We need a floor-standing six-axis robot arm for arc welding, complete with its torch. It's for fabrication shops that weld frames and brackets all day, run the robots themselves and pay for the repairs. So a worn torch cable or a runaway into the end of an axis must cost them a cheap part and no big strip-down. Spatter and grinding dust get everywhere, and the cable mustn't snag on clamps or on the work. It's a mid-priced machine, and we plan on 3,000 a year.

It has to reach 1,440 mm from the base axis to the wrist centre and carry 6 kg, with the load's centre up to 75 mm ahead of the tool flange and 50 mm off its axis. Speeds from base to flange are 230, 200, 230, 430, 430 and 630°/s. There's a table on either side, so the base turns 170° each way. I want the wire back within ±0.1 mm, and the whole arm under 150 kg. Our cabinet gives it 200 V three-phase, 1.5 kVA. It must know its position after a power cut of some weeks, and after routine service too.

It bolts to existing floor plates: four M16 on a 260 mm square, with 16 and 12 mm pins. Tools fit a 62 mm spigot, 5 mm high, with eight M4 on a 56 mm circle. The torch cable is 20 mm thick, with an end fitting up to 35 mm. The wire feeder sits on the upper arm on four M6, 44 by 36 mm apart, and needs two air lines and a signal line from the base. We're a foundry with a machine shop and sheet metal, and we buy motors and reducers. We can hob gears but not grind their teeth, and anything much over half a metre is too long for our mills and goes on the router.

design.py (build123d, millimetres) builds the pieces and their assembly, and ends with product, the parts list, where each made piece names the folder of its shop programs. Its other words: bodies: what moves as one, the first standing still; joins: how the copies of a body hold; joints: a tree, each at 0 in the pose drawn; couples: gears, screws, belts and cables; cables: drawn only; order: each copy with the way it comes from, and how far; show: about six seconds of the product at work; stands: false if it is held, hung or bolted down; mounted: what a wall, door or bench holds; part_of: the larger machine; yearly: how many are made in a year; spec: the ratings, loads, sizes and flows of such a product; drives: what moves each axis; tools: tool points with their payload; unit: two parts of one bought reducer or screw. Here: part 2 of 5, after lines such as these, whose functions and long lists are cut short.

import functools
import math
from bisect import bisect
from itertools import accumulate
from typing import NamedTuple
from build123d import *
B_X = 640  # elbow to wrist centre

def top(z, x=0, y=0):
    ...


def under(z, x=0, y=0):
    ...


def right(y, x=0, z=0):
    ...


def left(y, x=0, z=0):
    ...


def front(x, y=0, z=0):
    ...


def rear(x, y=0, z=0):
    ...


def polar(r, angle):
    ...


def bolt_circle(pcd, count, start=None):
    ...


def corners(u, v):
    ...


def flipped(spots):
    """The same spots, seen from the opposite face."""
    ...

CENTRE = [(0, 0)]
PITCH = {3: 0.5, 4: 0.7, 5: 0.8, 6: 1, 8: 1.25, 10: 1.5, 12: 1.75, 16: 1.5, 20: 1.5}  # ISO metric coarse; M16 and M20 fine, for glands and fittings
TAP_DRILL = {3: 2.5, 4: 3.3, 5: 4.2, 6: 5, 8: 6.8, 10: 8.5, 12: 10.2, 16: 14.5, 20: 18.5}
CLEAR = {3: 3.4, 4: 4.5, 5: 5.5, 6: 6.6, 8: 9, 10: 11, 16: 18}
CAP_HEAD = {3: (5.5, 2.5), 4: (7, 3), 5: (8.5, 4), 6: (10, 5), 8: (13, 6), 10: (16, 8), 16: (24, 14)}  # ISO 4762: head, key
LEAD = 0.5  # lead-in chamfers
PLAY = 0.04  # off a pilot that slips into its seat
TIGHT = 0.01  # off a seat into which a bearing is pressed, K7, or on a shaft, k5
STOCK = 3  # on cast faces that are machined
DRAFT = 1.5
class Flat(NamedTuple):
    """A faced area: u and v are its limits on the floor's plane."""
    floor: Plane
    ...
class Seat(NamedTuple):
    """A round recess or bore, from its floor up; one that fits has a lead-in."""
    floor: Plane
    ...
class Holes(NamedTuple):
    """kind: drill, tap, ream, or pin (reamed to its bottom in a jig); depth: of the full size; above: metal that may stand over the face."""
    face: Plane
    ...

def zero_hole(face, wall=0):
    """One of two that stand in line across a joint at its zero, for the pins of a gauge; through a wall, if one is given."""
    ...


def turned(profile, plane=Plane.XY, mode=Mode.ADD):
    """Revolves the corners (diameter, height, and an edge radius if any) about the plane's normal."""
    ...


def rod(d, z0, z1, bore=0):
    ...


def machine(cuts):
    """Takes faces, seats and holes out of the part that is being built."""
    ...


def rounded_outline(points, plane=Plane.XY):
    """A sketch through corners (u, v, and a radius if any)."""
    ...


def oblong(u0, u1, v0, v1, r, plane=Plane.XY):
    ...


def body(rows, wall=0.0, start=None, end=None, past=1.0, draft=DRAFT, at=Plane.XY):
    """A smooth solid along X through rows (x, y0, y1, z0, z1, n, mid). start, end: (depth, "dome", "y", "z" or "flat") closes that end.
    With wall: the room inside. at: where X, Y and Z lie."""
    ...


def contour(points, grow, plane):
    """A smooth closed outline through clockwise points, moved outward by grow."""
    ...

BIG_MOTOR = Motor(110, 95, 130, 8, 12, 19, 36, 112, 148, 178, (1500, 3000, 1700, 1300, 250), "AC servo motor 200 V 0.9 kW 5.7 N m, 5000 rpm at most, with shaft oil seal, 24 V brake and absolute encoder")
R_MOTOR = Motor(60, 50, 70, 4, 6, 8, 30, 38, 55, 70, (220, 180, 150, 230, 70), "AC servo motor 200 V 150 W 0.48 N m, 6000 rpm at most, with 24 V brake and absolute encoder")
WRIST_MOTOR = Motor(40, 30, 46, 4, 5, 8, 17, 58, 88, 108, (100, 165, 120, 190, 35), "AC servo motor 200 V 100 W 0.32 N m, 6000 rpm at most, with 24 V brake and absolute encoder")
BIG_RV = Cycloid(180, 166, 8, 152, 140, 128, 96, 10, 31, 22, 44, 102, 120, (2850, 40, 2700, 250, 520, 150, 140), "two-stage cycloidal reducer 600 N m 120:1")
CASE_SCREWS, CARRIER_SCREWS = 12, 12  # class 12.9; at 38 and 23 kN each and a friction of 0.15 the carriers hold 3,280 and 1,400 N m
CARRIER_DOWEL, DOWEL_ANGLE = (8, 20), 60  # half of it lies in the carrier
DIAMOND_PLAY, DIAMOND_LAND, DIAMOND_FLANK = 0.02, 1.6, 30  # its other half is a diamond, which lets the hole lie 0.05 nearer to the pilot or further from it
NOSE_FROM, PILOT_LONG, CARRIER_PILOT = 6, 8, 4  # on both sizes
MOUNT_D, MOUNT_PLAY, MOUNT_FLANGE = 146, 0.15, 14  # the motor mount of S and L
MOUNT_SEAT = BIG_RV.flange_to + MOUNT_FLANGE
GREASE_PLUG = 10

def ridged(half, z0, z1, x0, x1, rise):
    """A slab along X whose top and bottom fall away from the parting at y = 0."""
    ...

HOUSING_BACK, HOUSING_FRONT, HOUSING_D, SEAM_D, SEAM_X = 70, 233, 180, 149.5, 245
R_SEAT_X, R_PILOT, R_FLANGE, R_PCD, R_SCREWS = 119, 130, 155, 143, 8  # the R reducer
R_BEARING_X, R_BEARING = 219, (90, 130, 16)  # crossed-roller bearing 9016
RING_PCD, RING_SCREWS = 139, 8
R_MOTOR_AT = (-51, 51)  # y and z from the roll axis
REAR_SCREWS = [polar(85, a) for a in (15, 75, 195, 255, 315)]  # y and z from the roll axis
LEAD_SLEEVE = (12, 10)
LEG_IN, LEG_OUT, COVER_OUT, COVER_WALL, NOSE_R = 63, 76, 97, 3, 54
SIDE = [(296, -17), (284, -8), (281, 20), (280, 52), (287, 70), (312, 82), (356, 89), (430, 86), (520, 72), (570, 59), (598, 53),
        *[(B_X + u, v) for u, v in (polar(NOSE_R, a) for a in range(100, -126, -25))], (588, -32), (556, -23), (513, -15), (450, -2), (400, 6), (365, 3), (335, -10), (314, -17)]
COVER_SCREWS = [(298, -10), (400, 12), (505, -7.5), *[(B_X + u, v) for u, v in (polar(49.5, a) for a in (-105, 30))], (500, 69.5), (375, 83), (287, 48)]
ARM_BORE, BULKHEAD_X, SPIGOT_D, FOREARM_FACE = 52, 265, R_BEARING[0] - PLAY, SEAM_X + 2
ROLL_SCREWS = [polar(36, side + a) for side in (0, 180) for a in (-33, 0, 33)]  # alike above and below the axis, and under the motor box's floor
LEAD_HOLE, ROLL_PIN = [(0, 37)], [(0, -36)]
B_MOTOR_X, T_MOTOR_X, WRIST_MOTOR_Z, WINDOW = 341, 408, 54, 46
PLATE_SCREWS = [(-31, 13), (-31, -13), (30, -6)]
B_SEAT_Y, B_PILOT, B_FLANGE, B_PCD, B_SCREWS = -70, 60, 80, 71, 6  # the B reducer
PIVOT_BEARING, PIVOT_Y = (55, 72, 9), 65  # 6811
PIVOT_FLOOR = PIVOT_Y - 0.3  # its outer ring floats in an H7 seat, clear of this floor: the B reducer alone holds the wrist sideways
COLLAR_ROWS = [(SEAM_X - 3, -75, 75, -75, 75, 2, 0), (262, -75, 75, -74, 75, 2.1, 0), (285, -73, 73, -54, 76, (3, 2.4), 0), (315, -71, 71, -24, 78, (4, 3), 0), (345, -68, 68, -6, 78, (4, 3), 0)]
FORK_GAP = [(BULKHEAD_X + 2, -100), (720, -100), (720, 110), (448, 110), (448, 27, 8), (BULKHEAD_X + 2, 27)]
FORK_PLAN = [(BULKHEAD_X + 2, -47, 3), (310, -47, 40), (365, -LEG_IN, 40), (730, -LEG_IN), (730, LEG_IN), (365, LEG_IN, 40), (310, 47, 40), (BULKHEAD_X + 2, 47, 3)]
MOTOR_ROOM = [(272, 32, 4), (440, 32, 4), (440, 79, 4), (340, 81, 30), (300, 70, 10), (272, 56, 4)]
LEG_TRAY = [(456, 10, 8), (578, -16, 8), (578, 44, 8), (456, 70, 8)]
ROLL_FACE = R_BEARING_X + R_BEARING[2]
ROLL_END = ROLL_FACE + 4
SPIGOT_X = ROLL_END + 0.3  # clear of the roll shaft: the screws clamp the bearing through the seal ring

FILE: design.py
FOREARM_CUTS = [
    Flat(rear(SPIGOT_X), (-60, 60), (-60, 60), 6, "end of the spigot"),
    Seat(rear(FOREARM_FACE), 170, FOREARM_FACE - SPIGOT_X, "spigot for the seal ring", True, boss=SPIGOT_D),
    Seat(rear(BULKHEAD_X + 3), ARM_BORE, BULKHEAD_X + 3 - SPIGOT_X, "torch cable bore"),
    Holes(rear(SPIGOT_X), flipped(ROLL_SCREWS), CLEAR[6], BULKHEAD_X + 2 - SPIGOT_X, "roll screws", through=True),
    Holes(rear(SPIGOT_X), flipped(LEAD_HOLE), LEAD_SLEEVE[0] + 0.3, 37, "lead sleeve"),
    Holes(rear(SPIGOT_X), flipped(ROLL_PIN), 5, 7, "dowel", "ream"),
    Flat(right(-LEG_OUT), (270, 700), (-62, 96), STOCK + 1, "right cover face"),
    Seat(right(B_SEAT_Y, B_X), B_FLANGE + 1, LEG_OUT + B_SEAT_Y, "B seat"),
    Seat(right(-LEG_IN + 1, B_X), B_PILOT, -B_SEAT_Y - LEG_IN + 1, "B pilot", True),
    Holes(right(B_SEAT_Y, B_X), bolt_circle(B_PCD, B_SCREWS), 4, -B_SEAT_Y - LEG_IN, "B reducer screws", "tap", True),
    Holes(right(-LEG_OUT), COVER_SCREWS, 4, 8.5, "right cover screws", "tap"),
    Holes(right(-LEG_OUT, B_MOTOR_X, WRIST_MOTOR_Z), PLATE_SCREWS, 4, 10, "B plate screws", "tap", True),
    Flat(left(LEG_OUT), (270, 700), (-96, 62), STOCK + 1, "left cover face"),
    Seat(left(PIVOT_FLOOR, B_X), PIVOT_BEARING[1], LEG_OUT - PIVOT_FLOOR, "pivot bearing seat", True),
    Seat(left(LEG_IN - 1, B_X), PIVOT_BEARING[1] - 5, PIVOT_FLOOR - LEG_IN + 1, "pivot bore"),
    Holes(left(LEG_OUT), flipped(COVER_SCREWS), 4, 8.5, "left cover screws", "tap"),
    Holes(left(LEG_OUT, T_MOTOR_X, WRIST_MOTOR_Z), flipped(PLATE_SCREWS), 4, 10, "T plate screws", "tap", True),
]
BULKHEAD_FACE = Seat(front(BULKHEAD_X), 86, 4, "face for the roll screws, cut from behind")
FOREARM_HOLES = [zero_hole(top(SEAM_D / 2, FOREARM_FACE + 8)), zero_hole(top(NOSE_R, B_X, -(LEG_IN + LEG_OUT) / 2))]


@functools.cache
def forearm_outside():
    with BuildPart() as casting:
        add(Solid.make_loft([contour(SIDE, grow, right(y)) for y, grow in ((-LEG_OUT - STOCK, 0), (0, 2.5), (LEG_OUT + STOCK, 0))], ruled=True))
        add(body(COLLAR_ROWS, draft=0, at=Plane.XY))
        extrude(rounded_outline([(SEAM_X - 9, -90), (SEAM_X - 0.5, -90), (SEAM_X - 2.9, 0), (SEAM_X - 0.5, 90), (SEAM_X - 9, 90)]), 90, both=True, mode=Mode.SUBTRACT)  # draft
        turned([(0, SPIGOT_X - 5), (SPIGOT_D + 6, SPIGOT_X - 2), (SPIGOT_D + 6, SEAM_X), (0, SEAM_X)], front(0))
    return casting.part


@functools.cache
def forearm_rooms():
    """The gap of the fork with the torch cable's bore, and the motor box with its windows."""
    with BuildPart() as gap:
        extrude(rounded_outline(FORK_GAP, right(0)), LEG_IN + 5, both=True)
        extrude(rounded_outline(FORK_PLAN), 120, both=True, mode=Mode.INTERSECT)
        add(ridged(LEG_IN + 5, -92, 102, 250, 740, 3), mode=Mode.INTERSECT)
        turned([(0, 208), (ARM_BORE - 6, 210), (ARM_BORE - 6, 272), (0, 272)], front(0))
    with BuildPart() as motors:
        extrude(rounded_outline(MOTOR_ROOM, right(0)), LEG_OUT - 10, both=True)
        extrude(rounded_outline([(268, -32), (330, -90), (450, -90), (450, 90), (330, 90), (268, 32)]), 100, mode=Mode.INTERSECT)
        for side in (right(-LEG_OUT + 12), left(LEG_OUT - 12)):
            for x in (B_MOTOR_X, T_MOTOR_X):
                z = WRIST_MOTOR_Z * side.y_dir.Z
                extrude(oblong(x - WINDOW / 2, x + WINDOW / 2, z - WINDOW / 2, z + WINDOW / 2, 5, side), 34, taper=DRAFT)
    return gap.part, motors.part


def leg_trays():
    return [loft([rounded_outline([(x + (1 if x > 500 else -1) * g, z + (1 if z > 30 else -1) * g, r) for x, z, r in LEG_TRAY], right(side * y)) for y, g in ((LEG_IN + 6, 0), (LEG_OUT + 5, 1))], mode=Mode.PRIVATE) for side in (1, -1)]


def make_forearm():
    with BuildPart() as forearm:
        add(forearm_outside())
        add(forearm_rooms(), mode=Mode.SUBTRACT)
        add(leg_trays(), mode=Mode.SUBTRACT)
        machine([*FOREARM_CUTS, BULKHEAD_FACE, *FOREARM_HOLES])
    return forearm.part


COVER_DEEP, COVER_EDGE, EAR_T = COVER_OUT - LEG_OUT, 5, 3
EAR_HOLE = 4.8  # ISO 273 coarse for M4: the moulding's length scatters


def cover_body(side, wall):
    """A side cover's outside, or with wall the room in it, which runs past the rim. side: -1 right, 1 left."""
    lean, r = math.tan(math.radians(2)), COVER_EDGE - wall
    levels = [(-1 if wall else 0, 0)] + [(COVER_DEEP - COVER_EDGE + v, r - u) for u, v in (polar(r, a) for a in (0, 30, 60, 90))]
    return Solid.make_loft([contour(SIDE, -wall - lean * min(h, COVER_DEEP - COVER_EDGE) - inset, right(side * (LEG_OUT + h))) for h, inset in levels], ruled=True)


def cover_ears(side, d, z0, z1, lean):
    """At each screw a drafted pocket or its wall, open toward the nearest edge."""
    rim, ears = contour(SIDE, 0, Plane.XY), []
    for spot in COVER_SCREWS:
        out = rim.closest_points(Vertex(*spot, 0))[0] - Vector(spot)
        at = Pos(spot) * Rot(0, 0, math.degrees(math.atan2(out.Y, out.X))) * Pos(8, 0)
        ears.append(Solid.make_loft([right(side * (LEG_OUT + z)) * at * SlotCenterToCenter(16, d + 2 * lean * z, mode=Mode.PRIVATE).wire() for z in (z0, z1)]))
    return ears


@functools.cache
def cover_forms(side):
    """What the mould's cavity and its core form."""
    pockets, walls = cover_ears(side, 8, EAR_T, COVER_DEEP + 1, 0.03), cover_ears(side, 11.6, -2, COVER_DEEP + 1, 0.03)
    with BuildPart() as outside:
        add(cover_body(side, 0))
        add(pockets, mode=Mode.SUBTRACT)
        with Locations(*[right(side * LEG_OUT, x, z) for x, z in COVER_SCREWS]):
            Cylinder(EAR_HOLE / 2, 4 * EAR_T, mode=Mode.SUBTRACT)
    with BuildPart() as room:
        add(cover_body(side, COVER_WALL))
        add(walls, mode=Mode.SUBTRACT)
    return outside.part, room.part


def side_cover(side):
    outside, room = cover_forms(side)
    with BuildPart() as cover:
        add(outside)
        add(room, mode=Mode.SUBTRACT)
    return cover.part


def make_right_cover():
    return side_cover(-1)


def make_left_cover():
    return side_cover(1)


# ---------------------------------------------------------------- wrist housing
WRIST_HALF, WRIST_GAP, WRIST_FRONT, WRIST_BORE = 61, 26, 70, 52
B_OUTPUT_Y, B_OUTPUT_D, B_OUTPUT_PCD = -40, 46, 27
TRANSFER_Y, TRANSFER_BEARING, TRANSFER_BEARINGS = 45, (10, 22, 6), (22, 43)  # two 6900 between a shoulder and a snap ring
TRANSFER_RING_X, SNAP_RING = TRANSFER_BEARINGS[1] + TRANSFER_BEARING[2], (22.5, 19, 1)  # SB 22: groove, bore and thickness
SLEEVE_Y, BEVEL_ROOM, SLEEVE_PCD = 59, 40, 46
END_CAP_Y, END_CAP_SHOULDER = WRIST_GAP + 2, 37  # the grease presses the end cap onto this shoulder
GREASE_WAY, WRIST_PLUG = (35, -12), rear(-41.5, TRANSFER_Y)  # past the transfer shaft's bearings; and in line with the bevel gear's screw
GEAR_ROOM_X, GEAR_ROOM_D, REAR_SEAL = 52, 81, (55, 63, 4)
CAP_SCREWS, CAP_PINS = corners(44, 34), [(24, -40.5), (50, 20)]  # the cap swings on the first dowel; its set screw bears on the second
WRIST_FILLERS = [top(39, 0, TRANSFER_Y), top(48, 61)]  # grease in at the bevel gears, and out at the T gear
WRIST_ROWS = [(-42, -WRIST_HALF, WRIST_HALF, -42, 42, 6, 0), (8, -WRIST_HALF, WRIST_HALF, -42, 42, 6, 0), (30, -WRIST_HALF, WRIST_HALF, -43, 43, 5.5, 0), (54, -WRIST_HALF, WRIST_HALF, -49, 49, 4.5, 0), (WRIST_FRONT + 8, -WRIST_HALF, WRIST_HALF, -50, 50, 4.5, 0)]
WRIST_CUTS = [
    Flat(front(WRIST_FRONT), (-66, 66), (-56, 56), STOCK + 1, "cap face"),
    Seat(front(GEAR_ROOM_X), GEAR_ROOM_D, WRIST_FRONT - GEAR_ROOM_X, "room for the T gear"),
    Seat(front(GEAR_ROOM_X - REAR_SEAL[2]), REAR_SEAL[1], REAR_SEAL[2], "rear seal seat", True),
    Seat(front(43), WRIST_BORE + 5, GEAR_ROOM_X - 43, "torch cable bore"),
    Seat(front(14, TRANSFER_Y), TRANSFER_BEARING[1] - 3, WRIST_FRONT - 14, "way to the bevel gears"),
    Seat(front(TRANSFER_BEARINGS[0], TRANSFER_Y), TRANSFER_BEARING[1] - TIGHT, WRIST_FRONT - TRANSFER_BEARINGS[0], "transfer shaft bore", True),
    Holes(front(WRIST_FRONT), CAP_SCREWS, 4, 9, "cap screws", "tap"),
    Holes(front(WRIST_FRONT), CAP_PINS, 4, 6, "cap dowels", "ream"),
    Seat(right(B_OUTPUT_Y - 3), B_PILOT + 2, 20, "room for the B reducer"),
    Seat(right(B_OUTPUT_Y), B_OUTPUT_D, 3, "B output seat", True),
    Holes(right(B_OUTPUT_Y), bolt_circle(B_OUTPUT_PCD, B_SCREWS), CLEAR[5], -B_OUTPUT_Y - WRIST_GAP, "B output screws", through=True),
    Seat(left(SLEEVE_Y), PIVOT_BEARING[0] + 1, 4, "pivot sleeve seat"),
    Seat(left(END_CAP_Y), BEVEL_ROOM, SLEEVE_Y - END_CAP_Y, "room for the bevel gears", True),
    Seat(left(WRIST_GAP - 2), END_CAP_SHOULDER, END_CAP_Y - WRIST_GAP + 2, "shoulder for the end cap"),
    Seat(left(-WRIST_GAP - 5), END_CAP_SHOULDER - 0.5, 7, "face for the B output screws"),
    Holes(left(SLEEVE_Y), bolt_circle(SLEEVE_PCD, 4), 3, 7, "pivot sleeve screws", "tap"),
    *[Seat(face, 10, 4, "plug seat") for face in WRIST_FILLERS],
    Holes(WRIST_FILLERS[0], CENTRE, TAP_DRILL[6], 21, "grease way", through=True),
    Holes(WRIST_FILLERS[0], CENTRE, 6, 8, "grease filler", "tap"),
    Holes(WRIST_FILLERS[1], CENTRE, 4, 8, "grease drain", "tap", True),
]
RING_GROOVE = Seat(front(TRANSFER_RING_X, TRANSFER_Y), SNAP_RING[0], SNAP_RING[2] + 0.1, "groove for the snap ring")
WRIST_HOLES = [
    Holes(front(GEAR_ROOM_X), [GREASE_WAY], 5, GEAR_ROOM_X - 13, "grease way to the T gear", through=True),
    Holes(WRIST_PLUG, CENTRE, TAP_DRILL[GREASE_PLUG], 23, "way for the bevel gear's screw", through=True, above=1),
    Holes(WRIST_PLUG, CENTRE, GREASE_PLUG, 12.5, "plug", "tap", above=1),
    zero_hole(top(39, 0, -50)),
]


@functools.cache
def wrist_outside():
    with BuildPart() as casting:
        add(body(WRIST_ROWS, start=(42, "y"), draft=2))
        extrude(rounded_outline([(-50, -60), (WRIST_FRONT + 1, -60), (WRIST_FRONT + 3.5, 0), (WRIST_FRONT + 1, 60), (-50, 60)], right(0)), 70, both=True, mode=Mode.INTERSECT)
    return casting.part


@functools.cache
def wrist_rooms():
    """The gap between the cheeks, with the cored bores of the T housing and of both cheeks."""
    with BuildPart() as room:
        extrude(oblong(-62, 44, -WRIST_GAP, WRIST_GAP, 6), 66, both=True, taper=1.2)
        turned([(0, 40), (WRIST_BORE - 2, 40), (WRIST_BORE - 2, GEAR_ROOM_X + STOCK), (GEAR_ROOM_D - 6, GEAR_ROOM_X + STOCK), (GEAR_ROOM_D - 6, 94), (0, 96)], front(0))
        turned([(0, -80), (END_CAP_SHOULDER - 5, -78), (END_CAP_SHOULDER - 5, 0), (0, 0)], right(0))
        turned([(0, -B_OUTPUT_Y + 6), (B_PILOT - 4, -B_OUTPUT_Y + 6, 3), (B_PILOT - 4, 78), (0, 80)], right(0))
    return tuple(room.solids())


def make_wrist_housing():
    with BuildPart() as wrist:
        add(wrist_outside())
        add(wrist_rooms(), mode=Mode.SUBTRACT)
        machine([*WRIST_CUTS, RING_GROOVE, *WRIST_HOLES])
    return wrist.part


# ---------------------------------------------------------------- standard parts
CORD, GROOVE_DEEP, GROOVE_WIDE = 2, 1.55, 2.7  # O-rings and their face grooves
LIP = 0.6  # a shaft seal's lip is smaller than its shaft


@functools.cache
def cap_screw(d, length):
    """ISO 4762."""
    head, key = CAP_HEAD[d]
    with BuildPart() as screw:
        tip = min(0.12 * d, 0.6)
        turned([(0, -length), (d - 2 * tip, -length), (d, tip - length), (d, 0), (head, 0), (head, 0.9 * d), (0.9 * head, d), (0, d)])
        with BuildSketch(top(d)):
            RegularPolygon(key / 2, 6, major_radius=False)
        extrude(amount=-0.55 * d, mode=Mode.SUBTRACT)
    return screw.part


@functools.cache
def set_screw(d, length):
    """ISO 4026."""
    with BuildPart() as screw:
        tip = min(0.12 * d, 0.6)
        turned([(0, -length), (d - 2 * tip, -length), (d, tip - length), (d, 0), (0, 0)])
        with BuildSketch():
            RegularPolygon(d / 4, 6, major_radius=False)
        extrude(amount=-0.39 * length, mode=Mode.SUBTRACT)
    return screw.part


def plain(profile):
    with BuildPart() as part:
        turned(profile)
    return part.part


@functools.cache
def washer(bore, outside, thick):
    return plain(rod(outside, 0, thick, bore))


def nut(d, flats, high):
    """ISO 4032."""
    with BuildPart() as part:
        with BuildSketch():
            RegularPolygon(flats / 2, 6, major_radius=False)
        extrude(amount=high)
        turned([(d, 0), (flats, 0), (1.16 * flats, 0.1 * d), (1.16 * flats, high - 0.1 * d), (flats, high), (d, high)], mode=Mode.INTERSECT)
    return part.part


@functools.cache
def dowel(d, length):
    """ISO 2338."""
    return plain([(0, 0), (0.8 * d, 0), (d, 0.1 * d), (d, length - 0.1 * d), (0.8 * d, length), (0, length)])


@functools.cache
def make_carrier_dowel():
    """Diamond pin. Its lands, on y, are set square to the carrier's radius: it clocks the joint, and leaves the centring to the pilot."""
    d, length = CARRIER_DOWEL
    head, tip = length / 2 + LEAD, (DIAMOND_LAND / 2, math.sqrt(d**2 - DIAMOND_LAND**2) / 2)
    lean = math.tan(math.radians(DIAMOND_FLANK))
    wide = tip[0] + tip[1] * lean
    with BuildPart() as pin:
        turned([(0, 0), (0.8 * d, 0), (d - DIAMOND_PLAY, 0.1 * d), (d - DIAMOND_PLAY, head), (0, head)])
        extrude(rounded_outline([(wide, 0), (0, wide / lean), (-wide, 0), (0, -wide / lean)]), head, mode=Mode.INTERSECT)
        turned([(0, head), (d, head), (d, length - 0.1 * d), (0.8 * d, length), (0, length)])
    return pin.part


@functools.cache
def ball_bearing(bore, outside, wide):
    """Inner and outer ring."""
    split = bore + 0.32 * (outside - bore)
    return plain(rod(split, 0, wide, bore)), plain(rod(outside, 0, wide, split + 0.4))


@functools.cache
def groove_bearing(bore, outside, wide):
    """Deep-groove ball bearing whose balls alone hold one ring sideways: the inner ring with the row of its balls, and the outer ring with their groove."""
    pitch, ball = (bore + outside) / 4, 0.14 * (outside - bore)
    inner, outer = ball_bearing(bore, outside, wide)
    return inner + Pos(0, 0, wide / 2) * Torus(pitch, ball), outer - Pos(0, 0, wide / 2) * Torus(pitch, ball + 0.04)


@functools.cache
def roller_bearing(bore, outside, wide):
    """Crossed-roller bearing: the inner ring with the square of its rollers, and the outer ring with their groove."""
    mid, half, r = (bore + outside) / 2, wide / 2, wide / 4
    race = [(mid, wide), (mid, half + r), (mid + 2 * r, half), (mid, half - r), (mid, 0)]
    return plain([(bore, 0), (bore, wide), *race]), plain([(outside, 0), (outside, wide), *[(d + 0.08, z) for d, z in race]])


@functools.cache
def lip_seal(shaft, outside, wide):
    """Its lip presses on the shaft; its open side, which faces the grease, lies at z = 0."""
    wall = (outside - shaft) / 4
    return plain([(outside, 0), (outside, wide), (shaft + wall, wide), (shaft - LIP, 1), (shaft + wall, 0.4), (shaft + 2 * wall, wide - 1), (outside - wall, wide - 1), (outside - wall, 0)])


@functools.cache
def o_ring(bore):
    with BuildPart() as ring:
        Torus(bore / 2 + CORD / 2, CORD / 2)
    return ring.part


def ring_groove(bore, plane):
    turned(rod(bore + CORD + GROOVE_WIDE, -GROOVE_DEEP, 0, bore + CORD - GROOVE_WIDE), plane, Mode.SUBTRACT)


def bought_holes(plane, spots, d, depth):
    with Locations(*[plane * Pos(u, v) for u, v in spots]):
        Cylinder(d / 2, depth, align=(Align.CENTER, Align.CENTER, Align.MAX), mode=Mode.SUBTRACT)


def threads(plane, spots, d, depth, pitch=None, male=False):
    return [{"male": male, "d": d, "pitch": pitch or PITCH[d], "from": list(plane.from_local_coords((u, v, 0))), "to": list(plane.from_local_coords((u, v, -depth)))} for u, v in spots]


# ---------------------------------------------------------------- servo motors: face at z = 0, shaft along +z
PLUG_THREAD = 6
SHAFT_FLAT = 3.4  # from the axis of an 8 shaft
KEY = {19: (6, 12), 16: (5, 10), 8: (3, 5.2)}  # DIN 6885 keys, 3 wide on 8 as servo shafts have them: width, and height from the axis
INPUT_SCREW_DEEP = 14
MOTOR_PILOT_HIGH = 2.5
MOTOR_SEAL_OVER, MOTOR_SEAL_WIDE = 8, 4  # the oil seal of a motor that runs in grease, 19 x 27 x 4 or 16 x 24 x 4


def motor_ring(m):
    return m.pilot + 3


def sockets(m):
    """Face and thread of the power socket and of the encoder's."""
    if m is WRIST_MOTOR:
        return (under(-m.encoder, -6.5), 12), (under(-m.encoder, 8.5), 8)
    power, signal = (12, 8) if m is R_MOTOR else (17, 12)
    return (left(m.frame / 2 + 8, 0, 16 - m.stator), power), (left(m.frame * 0.39 + 8, 0, -(m.brake + m.encoder) / 2), signal)


def socket_boss(face, d):
    with Locations(face):
        Box(d + 5, d + 5, 12, align=(Align.CENTER, Align.CENTER, Align.MAX))
    bought_holes(face, CENTRE, d, PLUG_THREAD + 1)


@functools.cache
def motor_housing(m):
    half, spots, nose = m.frame / 2, bolt_circle(m.pcd, 4), m.shaft + (MOTOR_SEAL_OVER if m.geared else 1)
    with BuildPart() as housing:
        extrude(oblong(-half, half, -half, half, m.frame / 12), -m.stator)
        turned(rod(m.pcd + 1.75 * m.screw, -m.stator, 0), mode=Mode.INTERSECT)
        with BuildSketch(top(-m.flange)):
            with PolarLocations(m.pcd / 2 + m.screw, 4, 45):
                Rectangle(2 * m.screw + CAP_HEAD[m.screw][0] + 1, m.frame)
        extrude(amount=-m.stator, mode=Mode.SUBTRACT)
        turned([(0, 0), (m.pilot - PLAY, 0), (m.pilot - PLAY, 2), (m.pilot - 1, MOTOR_PILOT_HIGH), (0, MOTOR_PILOT_HIGH)])
        turned([(0, 3), (nose, 3), (nose, -2), (2 * m.shaft + 0.06, -2), (2 * m.shaft + 0.06, -10), (0.84 * m.frame, -10), (0.84 * m.frame, 8 - m.stator),
                (2 * m.shaft + 0.06, 8 - m.stator), (2 * m.shaft + 0.06, 1 - m.stator), (m.shaft + 1, 1 - m.stator), (m.shaft + 1, -m.stator), (0, -m.stator)], mode=Mode.SUBTRACT)
        bought_holes(Plane.XY, spots, m.screw if m is WRIST_MOTOR else CLEAR[m.screw], m.flange)
        if m is not WRIST_MOTOR:
            socket_boss(*sockets(m)[0])
        if m.geared:
            ring_groove(motor_ring(m), Plane.XY)
    return housing.part


def motor_seal(m):
    """Keeps the reducer's grease out of the motor and off its brake."""
    return lip_seal(m.shaft, m.shaft + MOTOR_SEAL_OVER, MOTOR_SEAL_WIDE)


@functools.cache
def motor_winding(m):
    return plain(rod(0.84 * m.frame, 9 - m.stator, -11, 0.48 * m.frame + 1))


@functools.cache
def motor_rotor(m):
    """Shaft with its two bearings, magnets, brake disc and code disc."""
    steps = [(m.shaft, m.shaft_long, -2.05), (2 * m.shaft, -2.05, -9), (m.shaft + 2, -9, -13), (0.48 * m.frame, -13, 11 - m.stator), (m.shaft + 2, 11 - m.stator, 7 - m.stator),
             (2 * m.shaft, 7 - m.stator, 1.05 - m.stator), (m.shaft, 1.05 - m.stator, -3 - m.stator), (0.7 * m.frame, -3 - m.stator, -6 - m.stator),
             (m.shaft, -6 - m.stator, -3 - m.brake), (0.4 * m.frame, -3 - m.brake, -4 - m.brake)]
    with BuildPart() as rotor:
        turned([(0, m.shaft_long), *[corner for d, z0, z1 in steps for corner in ((d, z0), (d, z1))], (0, steps[-1][2])])
        shaft_key(m.shaft, 8 if m.geared else m.shaft_long - 13, m.shaft_long - 2)
        if m.geared:
            bought_holes(top(m.shaft_long), CENTRE, 5, INPUT_SCREW_DEEP)
        else:
            shaft_flat(m.shaft_long - 13, m.shaft_long)
    return rotor.part


def shaft_key(shaft, z0, z1):
    wide, high = KEY[shaft]
    extrude(oblong(-wide / 2, wide / 2, z0, z1, wide / 2, right(-shaft / 2 + 2)), high - shaft / 2 + 2)


def keyway(shaft, z0, z1):
    """In a hub, toward -y."""
    wide, high = KEY[shaft]
    with Locations((0, 0, z0)):
        Box(wide + 0.02, high + 0.2, z1 - z0, align=(Align.CENTER, Align.MAX, Align.MIN), mode=Mode.SUBTRACT)


def shaft_flat(z0, z1, at=SHAFT_FLAT):
    with Locations((at, -5, z0)):
        Box(3, 10, z1 - z0, align=Align.MIN, mode=Mode.SUBTRACT)


@functools.cache
def motor_brake(m):
    d, room = 0.92 * m.frame, 0.7 * m.frame + 1
    return plain([(d, -m.stator), (d, -m.brake, 1), (m.shaft + 1, -m.brake), (m.shaft + 1, -6.2 - m.stator), (room, -6.2 - m.stator), (room, -m.stator)])


@functools.cache
def motor_encoder(m):
    d, room = 0.78 * m.frame, 0.4 * m.frame + 2
    with BuildPart() as encoder:
        turned([(d, -m.brake), (d, -m.encoder, m.frame / 16), (0, -m.encoder), (0, -6 - m.brake), (room, -6 - m.brake), (room, -m.brake)])
        if m is WRIST_MOTOR:
            for face, size in sockets(m):
                bought_holes(face, CENTRE, size, PLUG_THREAD + 1)
        else:
            socket_boss(*sockets(m)[1])
    return encoder.part


PLUG_LONG = {8: 12, 12: 20, 17: 28}


@functools.cache
def plug(d):
    """Keyed circular plug with its screwed coupling; its lead leaves along +z."""
    long = PLUG_LONG[d]
    return plain([(0, -PLUG_THREAD), (d, -PLUG_THREAD), (d, 0), (d + 3, 0), (d + 3, 0.4 * long), (d + 1, 0.4 * long), (d + 1, 0.75 * long), (0.7 * d, long), (0, long)])


# ---------------------------------------------------------------- cycloidal reducers: carrier's face at z = 0
CRANKS, RING_PINS, THROW = 3, 40, 1.3
SEAL_WIDE, MAIN_BEARING_WIDE, DISCS_FROM = 5, 8.5, 20


def rv_sizes(c):
    """Outside and bore of the main bearings, radius of the cranks, and where the discs end."""
    return c.pilot - 8, c.carrier_pcd + 16, 0.28 * (c.carrier_pcd + 16), c.flange_to - 6


def rv_rings(c):
    """O-rings on the pin housing's flange and on the carrier's face; each lies inside its circle of screws."""
    return c.pilot + 2, 30


@functools.cache
def rv_housing(c):
    race, _, _, discs_to = rv_sizes(c)
    end = c.flange_to + PILOT_LONG
    with BuildPart() as housing:
        turned([(c.nose - 1, NOSE_FROM), (c.nose, NOSE_FROM + LEAD), (c.nose, c.flange_from), (c.flange, c.flange_from), (c.flange, c.flange_to), (c.pilot - PLAY, c.flange_to), (c.pilot - PLAY, end - LEAD), (c.pilot - 1, end),
                (race, end), (race, discs_to), (race - 8, discs_to), (race - 8, DISCS_FROM), (race, DISCS_FROM), (race, NOSE_FROM + SEAL_WIDE), (c.carrier + 14, NOSE_FROM + SEAL_WIDE), (c.carrier + 14, NOSE_FROM)])
        with BuildSketch(top(DISCS_FROM + 0.5)):
            with PolarLocations(race / 2 - 4, RING_PINS):
                Circle(2)
        extrude(amount=discs_to - DISCS_FROM - 1)
        bought_holes(top(c.flange_to), bolt_circle(c.pcd, CASE_SCREWS), CLEAR[c.screw], c.flange_to - c.flange_from)
        ring_groove(rv_rings(c)[0], top(c.flange_to))
    return housing.part


@functools.cache
def rv_carrier(c):
    _, seat, crank, discs_to = rv_sizes(c)
    first, last = DISCS_FROM - MAIN_BEARING_WIDE - 0.03, discs_to + MAIN_BEARING_WIDE + 0.03
    with BuildPart() as carrier:
        turned([(18, 0), (c.carrier - 1, 0), (c.carrier - PLAY, LEAD), (c.carrier - PLAY, first), (seat, first), (seat, DISCS_FROM), (18, DISCS_FROM)])
        turned([(18, discs_to), (seat, discs_to), (seat, last), (seat + 8, last), (seat + 8, last + 3), (18, last + 3)])
        with BuildSketch(top(DISCS_FROM)):
            with PolarLocations(1.25 * crank, CRANKS, 60):
                Circle(0.32 * crank)
        extrude(amount=discs_to - DISCS_FROM)
        bought_holes(top(last + 3), bolt_circle(2 * crank, CRANKS, 0), 12, last - 9)
        bought_holes(under(0), bolt_circle(c.carrier_pcd, CARRIER_SCREWS), c.carrier_screw, 17)
        bought_holes(under(0), flipped(c.dowel), CARRIER_DOWEL[0], CARRIER_DOWEL[1] / 2)
        ring_groove(rv_rings(c)[1], under(0))
    return carrier.part


@functools.cache
def rv_bearing(c):
    """Angular-contact main bearing."""
    race, seat, _, _ = rv_sizes(c)
    return plain(rod(race - 0.06, 0, MAIN_BEARING_WIDE, seat))


def disc_thick(c):
    return (rv_sizes(c)[3] - DISCS_FROM - 2) / 2


@functools.cache
def rv_disc(c):
    race, _, crank, _ = rv_sizes(c)
    with BuildPart() as disc:
        with BuildSketch():
            Circle(race / 2 - 6.3 - THROW)
            Circle(11, mode=Mode.SUBTRACT)
            with PolarLocations(crank, CRANKS):
                Circle(9, mode=Mode.SUBTRACT)
            with PolarLocations(1.25 * crank, CRANKS, 60):
                Circle(0.32 * crank + THROW + 0.3, mode=Mode.SUBTRACT)
        extrude(amount=disc_thick(c))
    return disc.part


@functools.cache
def rv_crank(c):
    """Crankshaft with two eccentrics in opposite phase, and its spur gear without the teeth."""
    _, _, crank, discs_to = rv_sizes(c)
    with BuildPart() as shaft:
        turned(rod(12, 12.1, discs_to + 14))
        turned(rod(2 * (crank - 7.7), discs_to + 14, discs_to + 21))
        turned(rod(18, DISCS_FROM + 0.5, DISCS_FROM + 0.5 + disc_thick(c)), top(0, THROW))
        turned(rod(18, discs_to - 0.5 - disc_thick(c), discs_to - 0.5), top(0, -THROW))
    return shaft.part


def input_foot(c, m):
    return c.motor_at - m.shaft_long - 14


@functools.cache
def rv_input(c, m):
    """Input gear, keyed on the motor's shaft."""
    foot, tip = input_foot(c, m), c.motor_at - m.shaft_long
    with BuildPart() as gear:
        turned([(CLEAR[5], foot), (15, foot), (15, tip - 3.5), (m.shaft + 12, tip - 3.5), (m.shaft + 12, c.motor_at - 6), (m.shaft + 1, c.motor_at - 6), (m.shaft + 0.02, c.motor_at - 6.5), (m.shaft + 0.02, tip), (CLEAR[5], tip)])
        keyway(m.shaft, tip, c.motor_at)
    return gear.part


MOUNT_ROOM, MOUNT_ROOF, MOUNT_FILLER = 116, 90, [(-64, 0)]

MOUNT = [(BIG_RV.pilot + 1, BIG_RV.flange_to), (BIG_RV.flange, BIG_RV.flange_to), (BIG_RV.flange, MOUNT_SEAT), (MOUNT_D - MOUNT_PLAY, MOUNT_SEAT), (MOUNT_D - MOUNT_PLAY, BIG_RV.motor_at - 1), (MOUNT_D - 2, BIG_RV.motor_at),
         (BIG_MOTOR.pilot + 1, BIG_RV.motor_at), (BIG_MOTOR.pilot, BIG_RV.motor_at - LEAD), (BIG_MOTOR.pilot, BIG_RV.motor_at - 4), (60, BIG_RV.motor_at - 4), (60, MOUNT_ROOF), (MOUNT_ROOM, MOUNT_ROOF),
         (MOUNT_ROOM, BIG_RV.flange_to + PILOT_LONG + 1), (BIG_RV.pilot, BIG_RV.flange_to + PILOT_LONG + 1), (BIG_RV.pilot, BIG_RV.flange_to + LEAD)]
MOUNT_HOLES = [
    Holes(top(BIG_RV.motor_at), bolt_circle(BIG_MOTOR.pcd, 4), 8, 15, "motor screws", "tap"),
    Holes(top(BIG_RV.motor_at), MOUNT_FILLER, 5, BIG_RV.motor_at - BIG_RV.flange_to - PILOT_LONG - 1, "grease way", through=True),
    Holes(top(BIG_RV.motor_at), MOUNT_FILLER, 6, 8, "grease filler", "tap"),
    Holes(top(MOUNT_SEAT), bolt_circle(BIG_RV.pcd, CASE_SCREWS), CLEAR[8], MOUNT_FLANGE, "reducer screws", through=True),
]


def turned_piece(profile, cuts=()):
    with BuildPart() as piece:
        turned(profile)
        machine(cuts)
    return piece.part


@functools.cache
def make_motor_mount():
    """Cup between a reducer and its motor."""
    return turned_piece(MOUNT, MOUNT_HOLES)


# ---------------------------------------------------------------- teeth, pulleys and belts
class Teeth(NamedTuple):
    module: float
    count: int
    shift: float = 0
    backlash: float = 0.01  # each gear's share, as the meshes are set at assembly

    @property
    def pitch_d(self):
        return self.module * self.count

    @property
    def root_d(self):
        return self.module * (self.count - 2.5 + 2 * self.shift)


def half_tooth(t, r, count=None):
    """Half the angle that an involute tooth of 20 degrees covers at radius r."""
    count, angle = count or t.count, math.radians(20)
    slope = math.acos(min(1, t.module * count / 2 * math.cos(angle) / r))
    return (math.pi / 2 + 2 * t.shift * math.tan(angle) - t.backlash / t.module) / count + math.tan(angle) - angle - math.tan(slope) + slope


def cut_teeth(t, outside, z0, z1):
    """Takes the gaps out of a blank; a tooth stands on +x."""
    root, tip = t.root_d / 2, outside / 2 + 0.1
    foot = max(root + 0.2, t.pitch_d / 2 * math.cos(math.radians(20)))
    flank = [polar(r, math.degrees(math.pi / t.count - half_tooth(t, r))) for r in (root, *(foot + (tip - foot) * (k / 6) ** 2 for k in range(7)))]
    with BuildSketch() as gap:
        with BuildLine():
            for side in (flank, flipped(flank)):
                Spline(side[1:])
            Polyline(flank[1], flank[0], *flipped(flank[:2]))
            Polyline(flank[-1], (tip + 1, 0), flipped(flank)[-1])
        make_face()
    all_round(gap.sketch, t.count, z0, z1)


def all_round(gap, count, z0, z1):
    tool = extrude(gap, z1 - z0, dir=(0, 0, 1), mode=Mode.PRIVATE)
    with Locations(*[Pos(0, 0, z0) * Rot(0, 0, (k + 0.5) * 360 / count) for k in range(count)]):
        add(tool, mode=Mode.SUBTRACT)


BELT_PITCH, BELT_WIDE, BELT_BACK, BELT_CORD, BELT_GROOVE = 3, 10, 0.8, 0.76, (1.95, 1.11)  # S3M x 10; the pulley's groove: width and depth
PULLEY_LONG, PULLEY_FLANGE, FLANGE_OVER, PULLEY_Y, T_PULLEY_TEETH = 14, 1.5, 4.4, 79, 88


def pulley_d(count):
    return round(count * BELT_PITCH / math.pi - BELT_CORD, 2)


def belt_grooves(count, z0, z1):
    r, half, deep = pulley_d(count) / 2, BELT_GROOVE[0] / 2, BELT_GROOVE[1]
    with BuildSketch() as groove:
        with BuildLine():
            ThreePointArc((r - 0.3, half), (r - deep, 0), (r - 0.3, -half))
            Polyline((r - 0.3, -half), (r + 0.1, -half), (r + 0.1, half), (r - 0.3, half))
        make_face()
    all_round(groove.sketch, count, z0, z1)


def pulley_flange(count, inner, outer, bore):
    """inner: z of the face toward the belt."""
    d, flare = round(pulley_d(count) + FLANGE_OVER), inner + (outer - inner) / 3
    turned([(bore, inner), (d - 3, inner), (d, flare), (d, outer), (bore, outer)])


def keyed_bore(end, start=0):
    """For an 8 shaft with its 3 x 3 key."""
    turned([(0, start), (8.6, start), (8.02, start + 0.3), (8.02, end - 0.3), (8.6, end), (0, end)], mode=Mode.SUBTRACT)
    keyway(8, start, end)


def pulley_lock(count):
    return front(pulley_d(count) / 2, 0, PULLEY_LONG / 2), CENTRE, 3, pulley_d(count) / 2 - 3


def small_pulley(count, both_flanges):
    """The key carries the torque; a set screw on the shaft's flat holds the pulley in its place."""
    with BuildPart() as pulley:
        turned(rod(pulley_d(count), PULLEY_FLANGE, PULLEY_LONG - PULLEY_FLANGE * both_flanges))
        belt_grooves(count, PULLEY_FLANGE, PULLEY_LONG)
        pulley_flange(count, PULLEY_FLANGE, 0, 0)
        if both_flanges:
            pulley_flange(count, PULLEY_LONG - PULLEY_FLANGE, PULLEY_LONG, 0)
        keyed_bore(PULLEY_LONG)
        bought_holes(*pulley_lock(count))
    return pulley.part


@functools.cache
def make_pulley_22():
    return small_pulley(22, True)


@functools.cache
def make_pulley_36():
    """Its free end has no flange, so that it slides into its belt."""
    return small_pulley(36, False)


R_INPUT_X, R_INPUT_D, R_INPUT_PCD, R_PULLEY_WIDE, R_BELT_X = 87, 68, 62, 12, 75


def make_r_pulley():
    """Its flange and that of the motor's pulley guide the belt from opposite sides."""
    with BuildPart() as pulley:
        turned([(55.5, 0), (74, 0), (74, -1), (pulley_d(96), -1), (pulley_d(96), R_PULLEY_WIDE - PULLEY_FLANGE), (55.5, R_PULLEY_WIDE - PULLEY_FLANGE)])
        belt_grooves(96, -1, R_PULLEY_WIDE)
        pulley_flange(96, R_PULLEY_WIDE - PULLEY_FLANGE, R_PULLEY_WIDE, 55.5)
        turned([(R_INPUT_D, R_PULLEY_WIDE), (76, R_PULLEY_WIDE), (76, R_PULLEY_WIDE + 1.5), (R_INPUT_D + 0.6, R_PULLEY_WIDE + 1.5), (R_INPUT_D, R_PULLEY_WIDE + 1.2)])
        bought_holes(under(0), bolt_circle(R_INPUT_PCD, 6), CLEAR[3], R_PULLEY_WIDE)
    return pulley.part


T_PULLEY_WIDE, T_PULLEY_WEB, T_PULLEY_HUB, T_PULLEY_RIM, T_PULLEY_LOCK = 13, 4, 22, 73, 9
T_PULLEY_SUNK = 2  # its web and hub stand back, for the input seal
T_PULLEY_SCREW = (front(T_PULLEY_HUB / 2, 0, T_PULLEY_LOCK), CENTRE, 4, T_PULLEY_HUB / 2 - 3)


def make_t_pulley():
    with BuildPart() as pulley:
        turned(rod(pulley_d(T_PULLEY_TEETH), 0, T_PULLEY_WIDE))
        turned(rod(T_PULLEY_RIM, 0, T_PULLEY_SUNK), mode=Mode.SUBTRACT)
        turned(rod(T_PULLEY_RIM, T_PULLEY_SUNK + T_PULLEY_WEB, T_PULLEY_WIDE, T_PULLEY_HUB), mode=Mode.SUBTRACT)
        belt_grooves(T_PULLEY_TEETH, 0, T_PULLEY_WIDE)
        keyed_bore(T_PULLEY_WIDE, T_PULLEY_SUNK)
        bought_holes(*T_PULLEY_SCREW)
        bought_holes(front(pulley_d(T_PULLEY_TEETH) / 2, 0, T_PULLEY_LOCK), CENTRE, CLEAR[4], 7)  # way for the key
    return pulley.part


def belt(small, large, apart):
    """Round the small pulley at the origin and the large one on +x; its teeth aren't drawn."""
    def loop(grow):
        r0, r1 = pulley_d(small) / 2 + grow, pulley_d(large) / 2 + grow
        angle = 90 + math.degrees(math.asin((r1 - r0) / apart))
        a, b = Vector(polar(r0, angle)), Vector(apart, 0) + Vector(polar(r1, angle))
        with BuildSketch() as outline:
            with BuildLine():
                ThreePointArc(a, (-r0, 0), (a.X, -a.Y))
                Line((a.X, -a.Y), (b.X, -b.Y))
                ThreePointArc((b.X, -b.Y), (apart + r1, 0), b)
                Line(b, a)
            make_face()
        return outline.sketch

    with BuildPart() as band:
        extrude(loop(BELT_BACK), BELT_WIDE)
        extrude(loop(0), BELT_WIDE, mode=Mode.SUBTRACT)
    return band.part


# ---------------------------------------------------------------- R joint: z runs along the roll axis
R_OUTPUT_X, R_OUTPUT_D, R_OUTPUT_PCD, R_OUTPUT_PILOT, R_FLANGE_T = 131, 116, 106, 76, 12
ROLL_FLANGE_T, ROLL_HUB_X, ROLL_HUB_D, ROLL_TUBE_D, SEAL_TRACK = 9, 207, 96, 61, 100
REAR_T, R_PLATE_T, SLEEVE_D, SLEEVE_END, SLEEVE_FLANGE, SLEEVE_DRAFT = 8, 5, 54.8, 140, 2.5, 1.5  # the draft is on the diameter
REAR_X = HOUSING_BACK - REAR_T
R_SEAL, RING_SINK = (SEAL_TRACK, 120, 7), 4.5
R_PLATE_AT = Pos(R_MOTOR_AT) * Rot(0, 0, -45)  # its x points at the roll axis
R_CASE_BACK, WINDOW_D = 90, 22


def beside_r_motor(spots):
    return [tuple((R_PLATE_AT * Pos(spot)).position)[:2] for spot in spots]


R_WINDOWS = beside_r_motor([(48, 46), (48, -46)])  # in the rear cover: at each span of the belt, and over the reducer's grease plugs


def make_r_circular_spline():
    """Case of the large-bore strain-wave unit. Its output runs in a needle bearing and floats along the axis: the crossed-roller bearing alone holds the forearm that way."""
    with BuildPart() as case:
        turned([(R_INPUT_D + 0.06, R_CASE_BACK), (124, R_CASE_BACK), (124, R_SEAT_X - R_FLANGE_T), (R_FLANGE, R_SEAT_X - R_FLANGE_T), (R_FLANGE, R_SEAT_X), (R_PILOT - PLAY, R_SEAT_X), (R_PILOT - PLAY, 126.5), (R_PILOT - 1, 127),
                (R_OUTPUT_D + 0.08, 127), (R_OUTPUT_D + 0.08, 112), (86, 112), (86, 95.95), (R_INPUT_D + 0.06, 95.95)])
        bought_holes(top(R_SEAT_X), bolt_circle(R_PCD, R_SCREWS), CLEAR[5], R_FLANGE_T)
        bought_holes(top(112), R_WINDOWS, 4, 112 - R_CASE_BACK)
    return case.part


def make_r_flexspline():
    with BuildPart() as output:
        turned([(83, 97), (85, 97), (85, 114), (R_OUTPUT_D, 114), (R_OUTPUT_D, R_OUTPUT_X), (R_OUTPUT_PILOT + 1, R_OUTPUT_X), (R_OUTPUT_PILOT, R_OUTPUT_X - LEAD),
                (R_OUTPUT_PILOT, R_OUTPUT_X - 3), (R_INPUT_D + 0.06, R_OUTPUT_X - 3), (R_INPUT_D + 0.06, 116), (83, 116)])
        bought_holes(top(R_OUTPUT_X), bolt_circle(R_OUTPUT_PCD, R_SCREWS), 5, 9)
    return output.part


def make_r_wave_generator():
    with BuildPart() as generator:
        turned([(55.1, R_INPUT_X), (R_INPUT_D - PLAY, R_INPUT_X), (R_INPUT_D - PLAY, 96), (82.6, 96), (82.6, 107), (72, 107), (72, 114.5), (R_INPUT_D - PLAY, 114.5), (R_INPUT_D - PLAY, 126), (55.1, 126)])
        turned(rod(74, R_CASE_BACK - 1, R_CASE_BACK - 0.05, 60))
        bought_holes(under(R_INPUT_X), bolt_circle(R_INPUT_PCD, 6), 3, 6)
    return generator.part


CLIP_ANGLE, CLIP_SCREW_R, CLIP_REACH, CLIP_BORE, CLIP_BAND, CLIP_WIDE = 180, 35, 10.5, 8.2, 1.5, 9
CLIP_SCREW = [polar(CLIP_SCREW_R, CLIP_ANGLE)]
ROLL_SHAFT = [(56, R_OUTPUT_X - 2.5), (R_OUTPUT_PILOT - 1, R_OUTPUT_X - 2.5), (R_OUTPUT_PILOT - PLAY, R_OUTPUT_X - 2), (R_OUTPUT_PILOT - PLAY, R_OUTPUT_X), (R_OUTPUT_D, R_OUTPUT_X), (R_OUTPUT_D, R_OUTPUT_X + ROLL_FLANGE_T),
              (ROLL_TUBE_D, R_OUTPUT_X + ROLL_FLANGE_T), (ROLL_TUBE_D, ROLL_HUB_X), (ROLL_HUB_D, ROLL_HUB_X), (ROLL_HUB_D, R_BEARING_X), (R_BEARING[0] + TIGHT, R_BEARING_X), (R_BEARING[0] + TIGHT, ROLL_FACE), (R_BEARING[0] - PLAY, ROLL_FACE + 0.2),
              (R_BEARING[0] - PLAY, ROLL_END - LEAD), (R_BEARING[0] - 1, ROLL_END), (ARM_BORE, ROLL_END), (ARM_BORE, ROLL_HUB_X - 2), (56, ROLL_HUB_X - 4)]
ROLL_SHAFT_HOLES = [
    Holes(top(ROLL_END), ROLL_SCREWS, 6, 15, "forearm screws", "tap"),
    Holes(top(ROLL_END), LEAD_HOLE, LEAD_SLEEVE[0] - 0.3, ROLL_END - ROLL_HUB_X, "lead sleeve", through=True),  # grips it
    Holes(top(ROLL_END), ROLL_PIN, 5, 6, "dowel", "ream"),
    Holes(under(R_OUTPUT_X), bolt_circle(R_OUTPUT_PCD, R_SCREWS), CLEAR[5], ROLL_FLANGE_T, "reducer screws", through=True),
    Holes(under(R_OUTPUT_X - 2.5), flipped(CLIP_SCREW), CLEAR[4], ROLL_FLANGE_T + 2.5, "way for the tap and the key", through=True),
]
CLIP_THREAD = Holes(under(ROLL_HUB_X), flipped(CLIP_SCREW), 4, 8, "lead clip screw", "tap")


def make_roll_shaft():
    return turned_piece(ROLL_SHAFT, [*ROLL_SHAFT_HOLES, CLIP_THREAD])


SEAL_RING = [(R_BEARING[0] + 1, ROLL_FACE), (SEAL_TRACK - 1, ROLL_FACE), (SEAL_TRACK, ROLL_FACE + LEAD), (SEAL_TRACK, FOREARM_FACE - 1.5), (SEAL_TRACK - 1.2, FOREARM_FACE),
             (R_BEARING[0] + 1, FOREARM_FACE), (R_BEARING[0], FOREARM_FACE - LEAD), (R_BEARING[0], ROLL_FACE + LEAD)]


def make_seal_ring():
    """Hardened track of the R seal; it centres the forearm on the roll shaft and clamps the bearing's inner ring."""
    return turned_piece(SEAL_RING)


def make_lead_sleeve():
    """Lines the hole through hub and bulkhead; both mouths are rounded."""
    (outside, bore), z0, z1 = LEAD_SLEEVE, ROLL_HUB_X - 4, BULKHEAD_X + 10
    return plain([(outside, z0), (outside, z1), (bore, z1, 0.9), (bore, z0, 0.9)])


def make_lead_clip():
    """DIN 3016: holds the wrist leads to the roll shaft's hub, so that the fold doesn't pull at the sleeve."""
    r = CLIP_BORE / 2 + CLIP_BAND
    with BuildPart() as clip:
        with BuildSketch(Plane.XZ):
            with Locations((-4, 0)):
                Rectangle(CLIP_REACH + 4, CLIP_BAND, align=Align.MIN)
            with Locations((CLIP_REACH, r + 0.1)):
                Circle(r)
                Circle(CLIP_BORE / 2, mode=Mode.SUBTRACT)
        extrude(amount=CLIP_WIDE / 2, both=True)
        bought_holes(top(CLIP_BAND), CENTRE, CLEAR[4], CLIP_BAND)
    return clip.part


RING_FROM = HOUSING_FRONT + 0.2  # it stands off the housing, so that it bears on the bearing
CLAMP_RING = [(R_BEARING[1] + 1, RING_FROM), (SEAM_D, RING_FROM), (SEAM_D, SEAM_X - LEAD), (SEAM_D - 1, SEAM_X), (R_SEAL[1] + 1, SEAM_X), (R_SEAL[1], SEAM_X - LEAD), (R_SEAL[1], ROLL_FACE + 2.5),
              (116, ROLL_FACE + 2.5), (116, ROLL_FACE), (R_BEARING[1] + PLAY, ROLL_FACE), (R_BEARING[1] + PLAY, RING_FROM + LEAD)]
CLAMP_RING_CUTS = [Seat(top(SEAM_X - RING_SINK), 8, RING_SINK, "counterbores", spots=bolt_circle(RING_PCD, RING_SCREWS)),
                   Holes(top(SEAM_X - RING_SINK), bolt_circle(RING_PCD, RING_SCREWS), CLEAR[4], SEAM_X - RING_SINK - RING_FROM, "screws", through=True)]


def make_clamp_ring():
    return turned_piece(CLAMP_RING, CLAMP_RING_CUTS)


SLEEVE_SCREWS = bolt_circle(64, 4, 0)
SLEEVE_BACK, SLEEVE_RIM = REAR_X - SLEEVE_FLANGE, 73
SLEEVE_ROOT, SLEEVE_BORE, SLEEVE_WALL = SLEEVE_D - 0.3, 50, 1.5
ROOT_R = 0.8  # this fillet is sunk into the flange, so that it clears the edge of the cover's hole
BORE_SLEEVE = [(0, SLEEVE_BACK), (SLEEVE_RIM, SLEEVE_BACK), (SLEEVE_RIM, REAR_X), (SLEEVE_ROOT + 8 * ROOT_R, REAR_X), (SLEEVE_ROOT + 3 * ROOT_R, REAR_X - ROOT_R, ROOT_R), (SLEEVE_ROOT, REAR_X - ROOT_R, ROOT_R),
               (SLEEVE_ROOT - SLEEVE_DRAFT, SLEEVE_END), (0, SLEEVE_END)]
SLEEVE_ROOM = [(0, SLEEVE_BACK - 1), (SLEEVE_ROOT + 5, SLEEVE_BACK - 1), (SLEEVE_ROOT + 5, SLEEVE_BACK), (SLEEVE_BORE + SLEEVE_DRAFT, SLEEVE_BACK, ROOT_R + SLEEVE_WALL), (SLEEVE_BORE, SLEEVE_END), (0, SLEEVE_END)]
BORE_SLEEVE_HOLES = [Holes(under(SLEEVE_BACK), SLEEVE_SCREWS, CLEAR[3], SLEEVE_FLANGE, "screws", through=True)]


def make_bore_sleeve():
    """Keeps the torch cable off the R pulley and the wave generator."""
    with BuildPart() as sleeve:
        turned(BORE_SLEEVE)
        turned(SLEEVE_ROOM, mode=Mode.SUBTRACT)
        machine(BORE_SLEEVE_HOLES)
    return sleeve.part


R_PLATE_SCREWS = [(16, 40), (16, -40), (-16, -40)]
REAR_CUTS = [
    Holes(top(REAR_T), flipped(REAR_SCREWS), CLEAR[4], REAR_T, "cover screws", through=True),
    Holes(top(REAR_T), SLEEVE_SCREWS, 3, REAR_T, "sleeve screws", "tap", True),
    Holes(top(REAR_T), flipped(beside_r_motor(R_PLATE_SCREWS)), 4, REAR_T, "motor plate screws", "tap", True),
]


def rear_outline():
    with BuildSketch() as outline:
        with BuildLine():
            a, b = polar(HOUSING_D / 2, -100), polar(HOUSING_D / 2, 155)
            ThreePointArc(a, (HOUSING_D / 2, 0), b)
            FilletPolyline(b, (-104, -10), (-100, -78), a, radius=28)
        make_face()
    return outline.sketch


def make_rear_cover():
    with BuildPart() as cover:
        with BuildSketch():
            add(rear_outline())
            Circle(SLEEVE_D / 2, mode=Mode.SUBTRACT)
            with Locations(flipped([R_MOTOR_AT])):
                Circle(22, mode=Mode.SUBTRACT)  # the motor's pulley passes
            with Locations(flipped(R_WINDOWS)):
                Circle(WINDOW_D / 2, mode=Mode.SUBTRACT)
        extrude(amount=REAR_T)
        machine(REAR_CUTS)
    return cover.part


@functools.cache
def make_window_plug():
    return plain([(0, 2), (WINDOW_D + 4, 2), (WINDOW_D + 5, 0), (WINDOW_D + 0.5, 0), (WINDOW_D + 0.5, -5), (WINDOW_D - 1, -6.5), (WINDOW_D - 6, -6.5), (WINDOW_D - 6, 0), (0, 0)])


def motor_plate(outline, thick, pilot, holes, hole_d, slots):
    """Slots run along the belt, to tension it."""
    with BuildPart() as plate:
        with BuildSketch():
            add(outline)
            Circle(pilot / 2 + 0.15, mode=Mode.SUBTRACT)
            with Locations(holes):
                Circle(hole_d / 2, mode=Mode.SUBTRACT)
            with Locations(slots):
                SlotCenterToCenter(5, CLEAR[4], mode=Mode.SUBTRACT)
        extrude(amount=thick)
    return plate.part


def make_r_motor_plate():
    return motor_plate(oblong(-32, 32, -47, 47, 8), R_PLATE_T, R_MOTOR.pilot, bolt_circle(R_MOTOR.pcd, 4), 4, R_PLATE_SCREWS)


# ---------------------------------------------------------------- B and T drives
WRIST_PLATE_T, WRIST_MOTOR_SCREWS = 2.5, bolt_circle(WRIST_MOTOR.pcd, 2, 45)
B_FLANGE_Z = B_OUTPUT_Y - B_SEAT_Y  # the B reducer's z counts outward from its output face
B_FLANGE_T, B_SHAFT_END = 6, PULLEY_Y + PULLEY_LONG + B_OUTPUT_Y
B_FILLERS = (top(B_FLANGE_Z + B_FLANGE_T), bolt_circle(41, 2, 90), 3, 7)


@functools.cache
def make_wrist_motor_plate():
    return motor_plate(oblong(-38, 38, -21, 21, 5), WRIST_PLATE_T, WRIST_MOTOR.pilot, WRIST_MOTOR_SCREWS, CLEAR[4], PLATE_SCREWS)


def make_b_circular_spline():
    with BuildPart() as case:
        turned([(B_OUTPUT_D + 0.04, 4), (B_PILOT - 1, 4), (B_PILOT - PLAY, 4.5), (B_PILOT - PLAY, B_FLANGE_Z), (B_FLANGE, B_FLANGE_Z), (B_FLANGE, B_FLANGE_Z + B_FLANGE_T), (9, B_FLANGE_Z + B_FLANGE_T), (9, 34.05), (16.06, 34.05), (16.06, 29),
                (B_OUTPUT_D - 1, 29), (B_OUTPUT_D - 1, 15), (B_OUTPUT_D + 0.04, 15), (B_OUTPUT_D + 0.04, 12), (B_OUTPUT_D + 6.04, 9), (B_OUTPUT_D + 0.04, 6)])
        bought_holes(top(B_FLANGE_Z + B_FLANGE_T), bolt_circle(B_PCD, B_SCREWS), CLEAR[4], B_FLANGE_T)
        bought_holes(*B_FILLERS)
    return case.part


def make_b_flexspline():
    with BuildPart() as output:
        d = B_OUTPUT_D - PLAY
        turned([(0, 0), (d - 1, 0), (d, LEAD), (d, 6), (d + 6, 9), (d, 12), (d, 14), (44, 14), (44, 28), (42.6, 28), (42.6, 14), (12.06, 14), (12.06, 9.95), (0, 9.95)])
        bought_holes(under(0), bolt_circle(B_OUTPUT_PCD, B_SCREWS), 5, 9)
    return output.part


def make_b_wave_generator():
    with BuildPart() as generator:
        turned([(0, 10), (12, 10), (12, 20), (42.2, 20), (42.2, 27), (16, 27), (16, 34), (8, 34), (8, B_SHAFT_END), (0, B_SHAFT_END)])
        shaft_flat(B_SHAFT_END - 13, B_SHAFT_END)
        shaft_key(8, B_SHAFT_END - 13, B_SHAFT_END - 2)
    return generator.part


INPUT_BEARING, INPUT_BEARING_Y, SLEEVE_TOP, SLEEVE_SINK = TRANSFER_BEARING, 63.5, 77, 3.5  # z is the wrist's y
PIVOT_SEAT, PIVOT_COLLAR_Y = PIVOT_BEARING[0] + TIGHT, PIVOT_Y + PIVOT_BEARING[2]  # the bearing is pressed on up to this collar, on the bench
BEARING_SEAT = TRANSFER_BEARING[0] + TIGHT / 2
INPUT_COLLAR_Y = INPUT_BEARING_Y + 2 * INPUT_BEARING[2]
INPUT_SEAL, SEAL_SHOULDER, SLEEVE_NOSE = (13, 19, 3), 17, 26  # the seal lies in the sleeve's nose, and runs on the shaft's collar
NOSE_END, HUB_Y = SLEEVE_TOP + INPUT_SEAL[2], PULLEY_Y + T_PULLEY_SUNK
PIVOT_SLEEVE = [(33, SLEEVE_Y - 2), (BEVEL_ROOM - 0.6, SLEEVE_Y - 2), (BEVEL_ROOM - PLAY, SLEEVE_Y - 1.7), (BEVEL_ROOM - PLAY, SLEEVE_Y), (PIVOT_BEARING[0] - 1, SLEEVE_Y), (PIVOT_SEAT, SLEEVE_Y + LEAD),
                (PIVOT_SEAT, PIVOT_COLLAR_Y), (59, PIVOT_COLLAR_Y), (59, SLEEVE_TOP), (SLEEVE_NOSE, SLEEVE_TOP), (SLEEVE_NOSE, NOSE_END), (INPUT_SEAL[1] + 0.6, NOSE_END), (INPUT_SEAL[1], NOSE_END - 0.3),
                (INPUT_SEAL[1], SLEEVE_TOP), (SEAL_SHOULDER, SLEEVE_TOP), (SEAL_SHOULDER, INPUT_COLLAR_Y), (INPUT_BEARING[1] - TIGHT, INPUT_COLLAR_Y),
                (INPUT_BEARING[1] - TIGHT, INPUT_BEARING_Y), (24, INPUT_BEARING_Y - 1.5), (24, SLEEVE_Y + 0.5), (33, SLEEVE_Y + 0.5)]
PIVOT_SLEEVE_CUTS = [Seat(top(SLEEVE_TOP - SLEEVE_SINK), 6, SLEEVE_SINK, "counterbores", spots=bolt_circle(SLEEVE_PCD, 4)),
                     Holes(top(SLEEVE_TOP - SLEEVE_SINK), bolt_circle(SLEEVE_PCD, 4), CLEAR[3], SLEEVE_TOP - SLEEVE_SINK - SLEEVE_Y, "screws", through=True)]


def make_pivot_sleeve():
    return turned_piece(PIVOT_SLEEVE, PIVOT_SLEEVE_CUTS)


# Both bevel gears are pressed onto ground seats, which hold 9 and 21 N m against peaks of 2.3 and 3.4; an end screw clamps each to its shim and bearing
BEVEL_PRESS = 0.015
INPUT_END, INPUT_TIP, PINION_SEAT, PINION_FLAT = PULLEY_Y + T_PULLEY_WIDE + 1, 54, 6 + BEVEL_PRESS, 2.5
T_INPUT_SHAFT = [(0, INPUT_TIP), (5.4, INPUT_TIP), (PINION_SEAT, INPUT_TIP + 0.3), (PINION_SEAT, INPUT_BEARING_Y), (9.4, INPUT_BEARING_Y), (BEARING_SEAT, INPUT_BEARING_Y + 0.3), (BEARING_SEAT, INPUT_COLLAR_Y),
                 (INPUT_SEAL[0], INPUT_COLLAR_Y), (INPUT_SEAL[0], HUB_Y - 1), (INPUT_SEAL[0] - 1, HUB_Y), (8, HUB_Y), (8, INPUT_END - 0.3), (7.4, INPUT_END), (0, INPUT_END)]
T_INPUT_FLATS = [Flat(front(PINION_FLAT), (-6, 6), (INPUT_TIP - 1, INPUT_BEARING_Y - 0.5), 2, "flat for the bevel pinion"), Flat(front(SHAFT_FLAT), (-6, 6), (HUB_Y + 3, INPUT_END + 1), 2, "flat for the pulley")]
PINION_THREAD = Holes(under(INPUT_TIP), CENTRE, 3, 8, "end screw", "tap")

KEY_LONG, KEY_FLOOR = 10, KEY[8][1] - KEY[8][0]
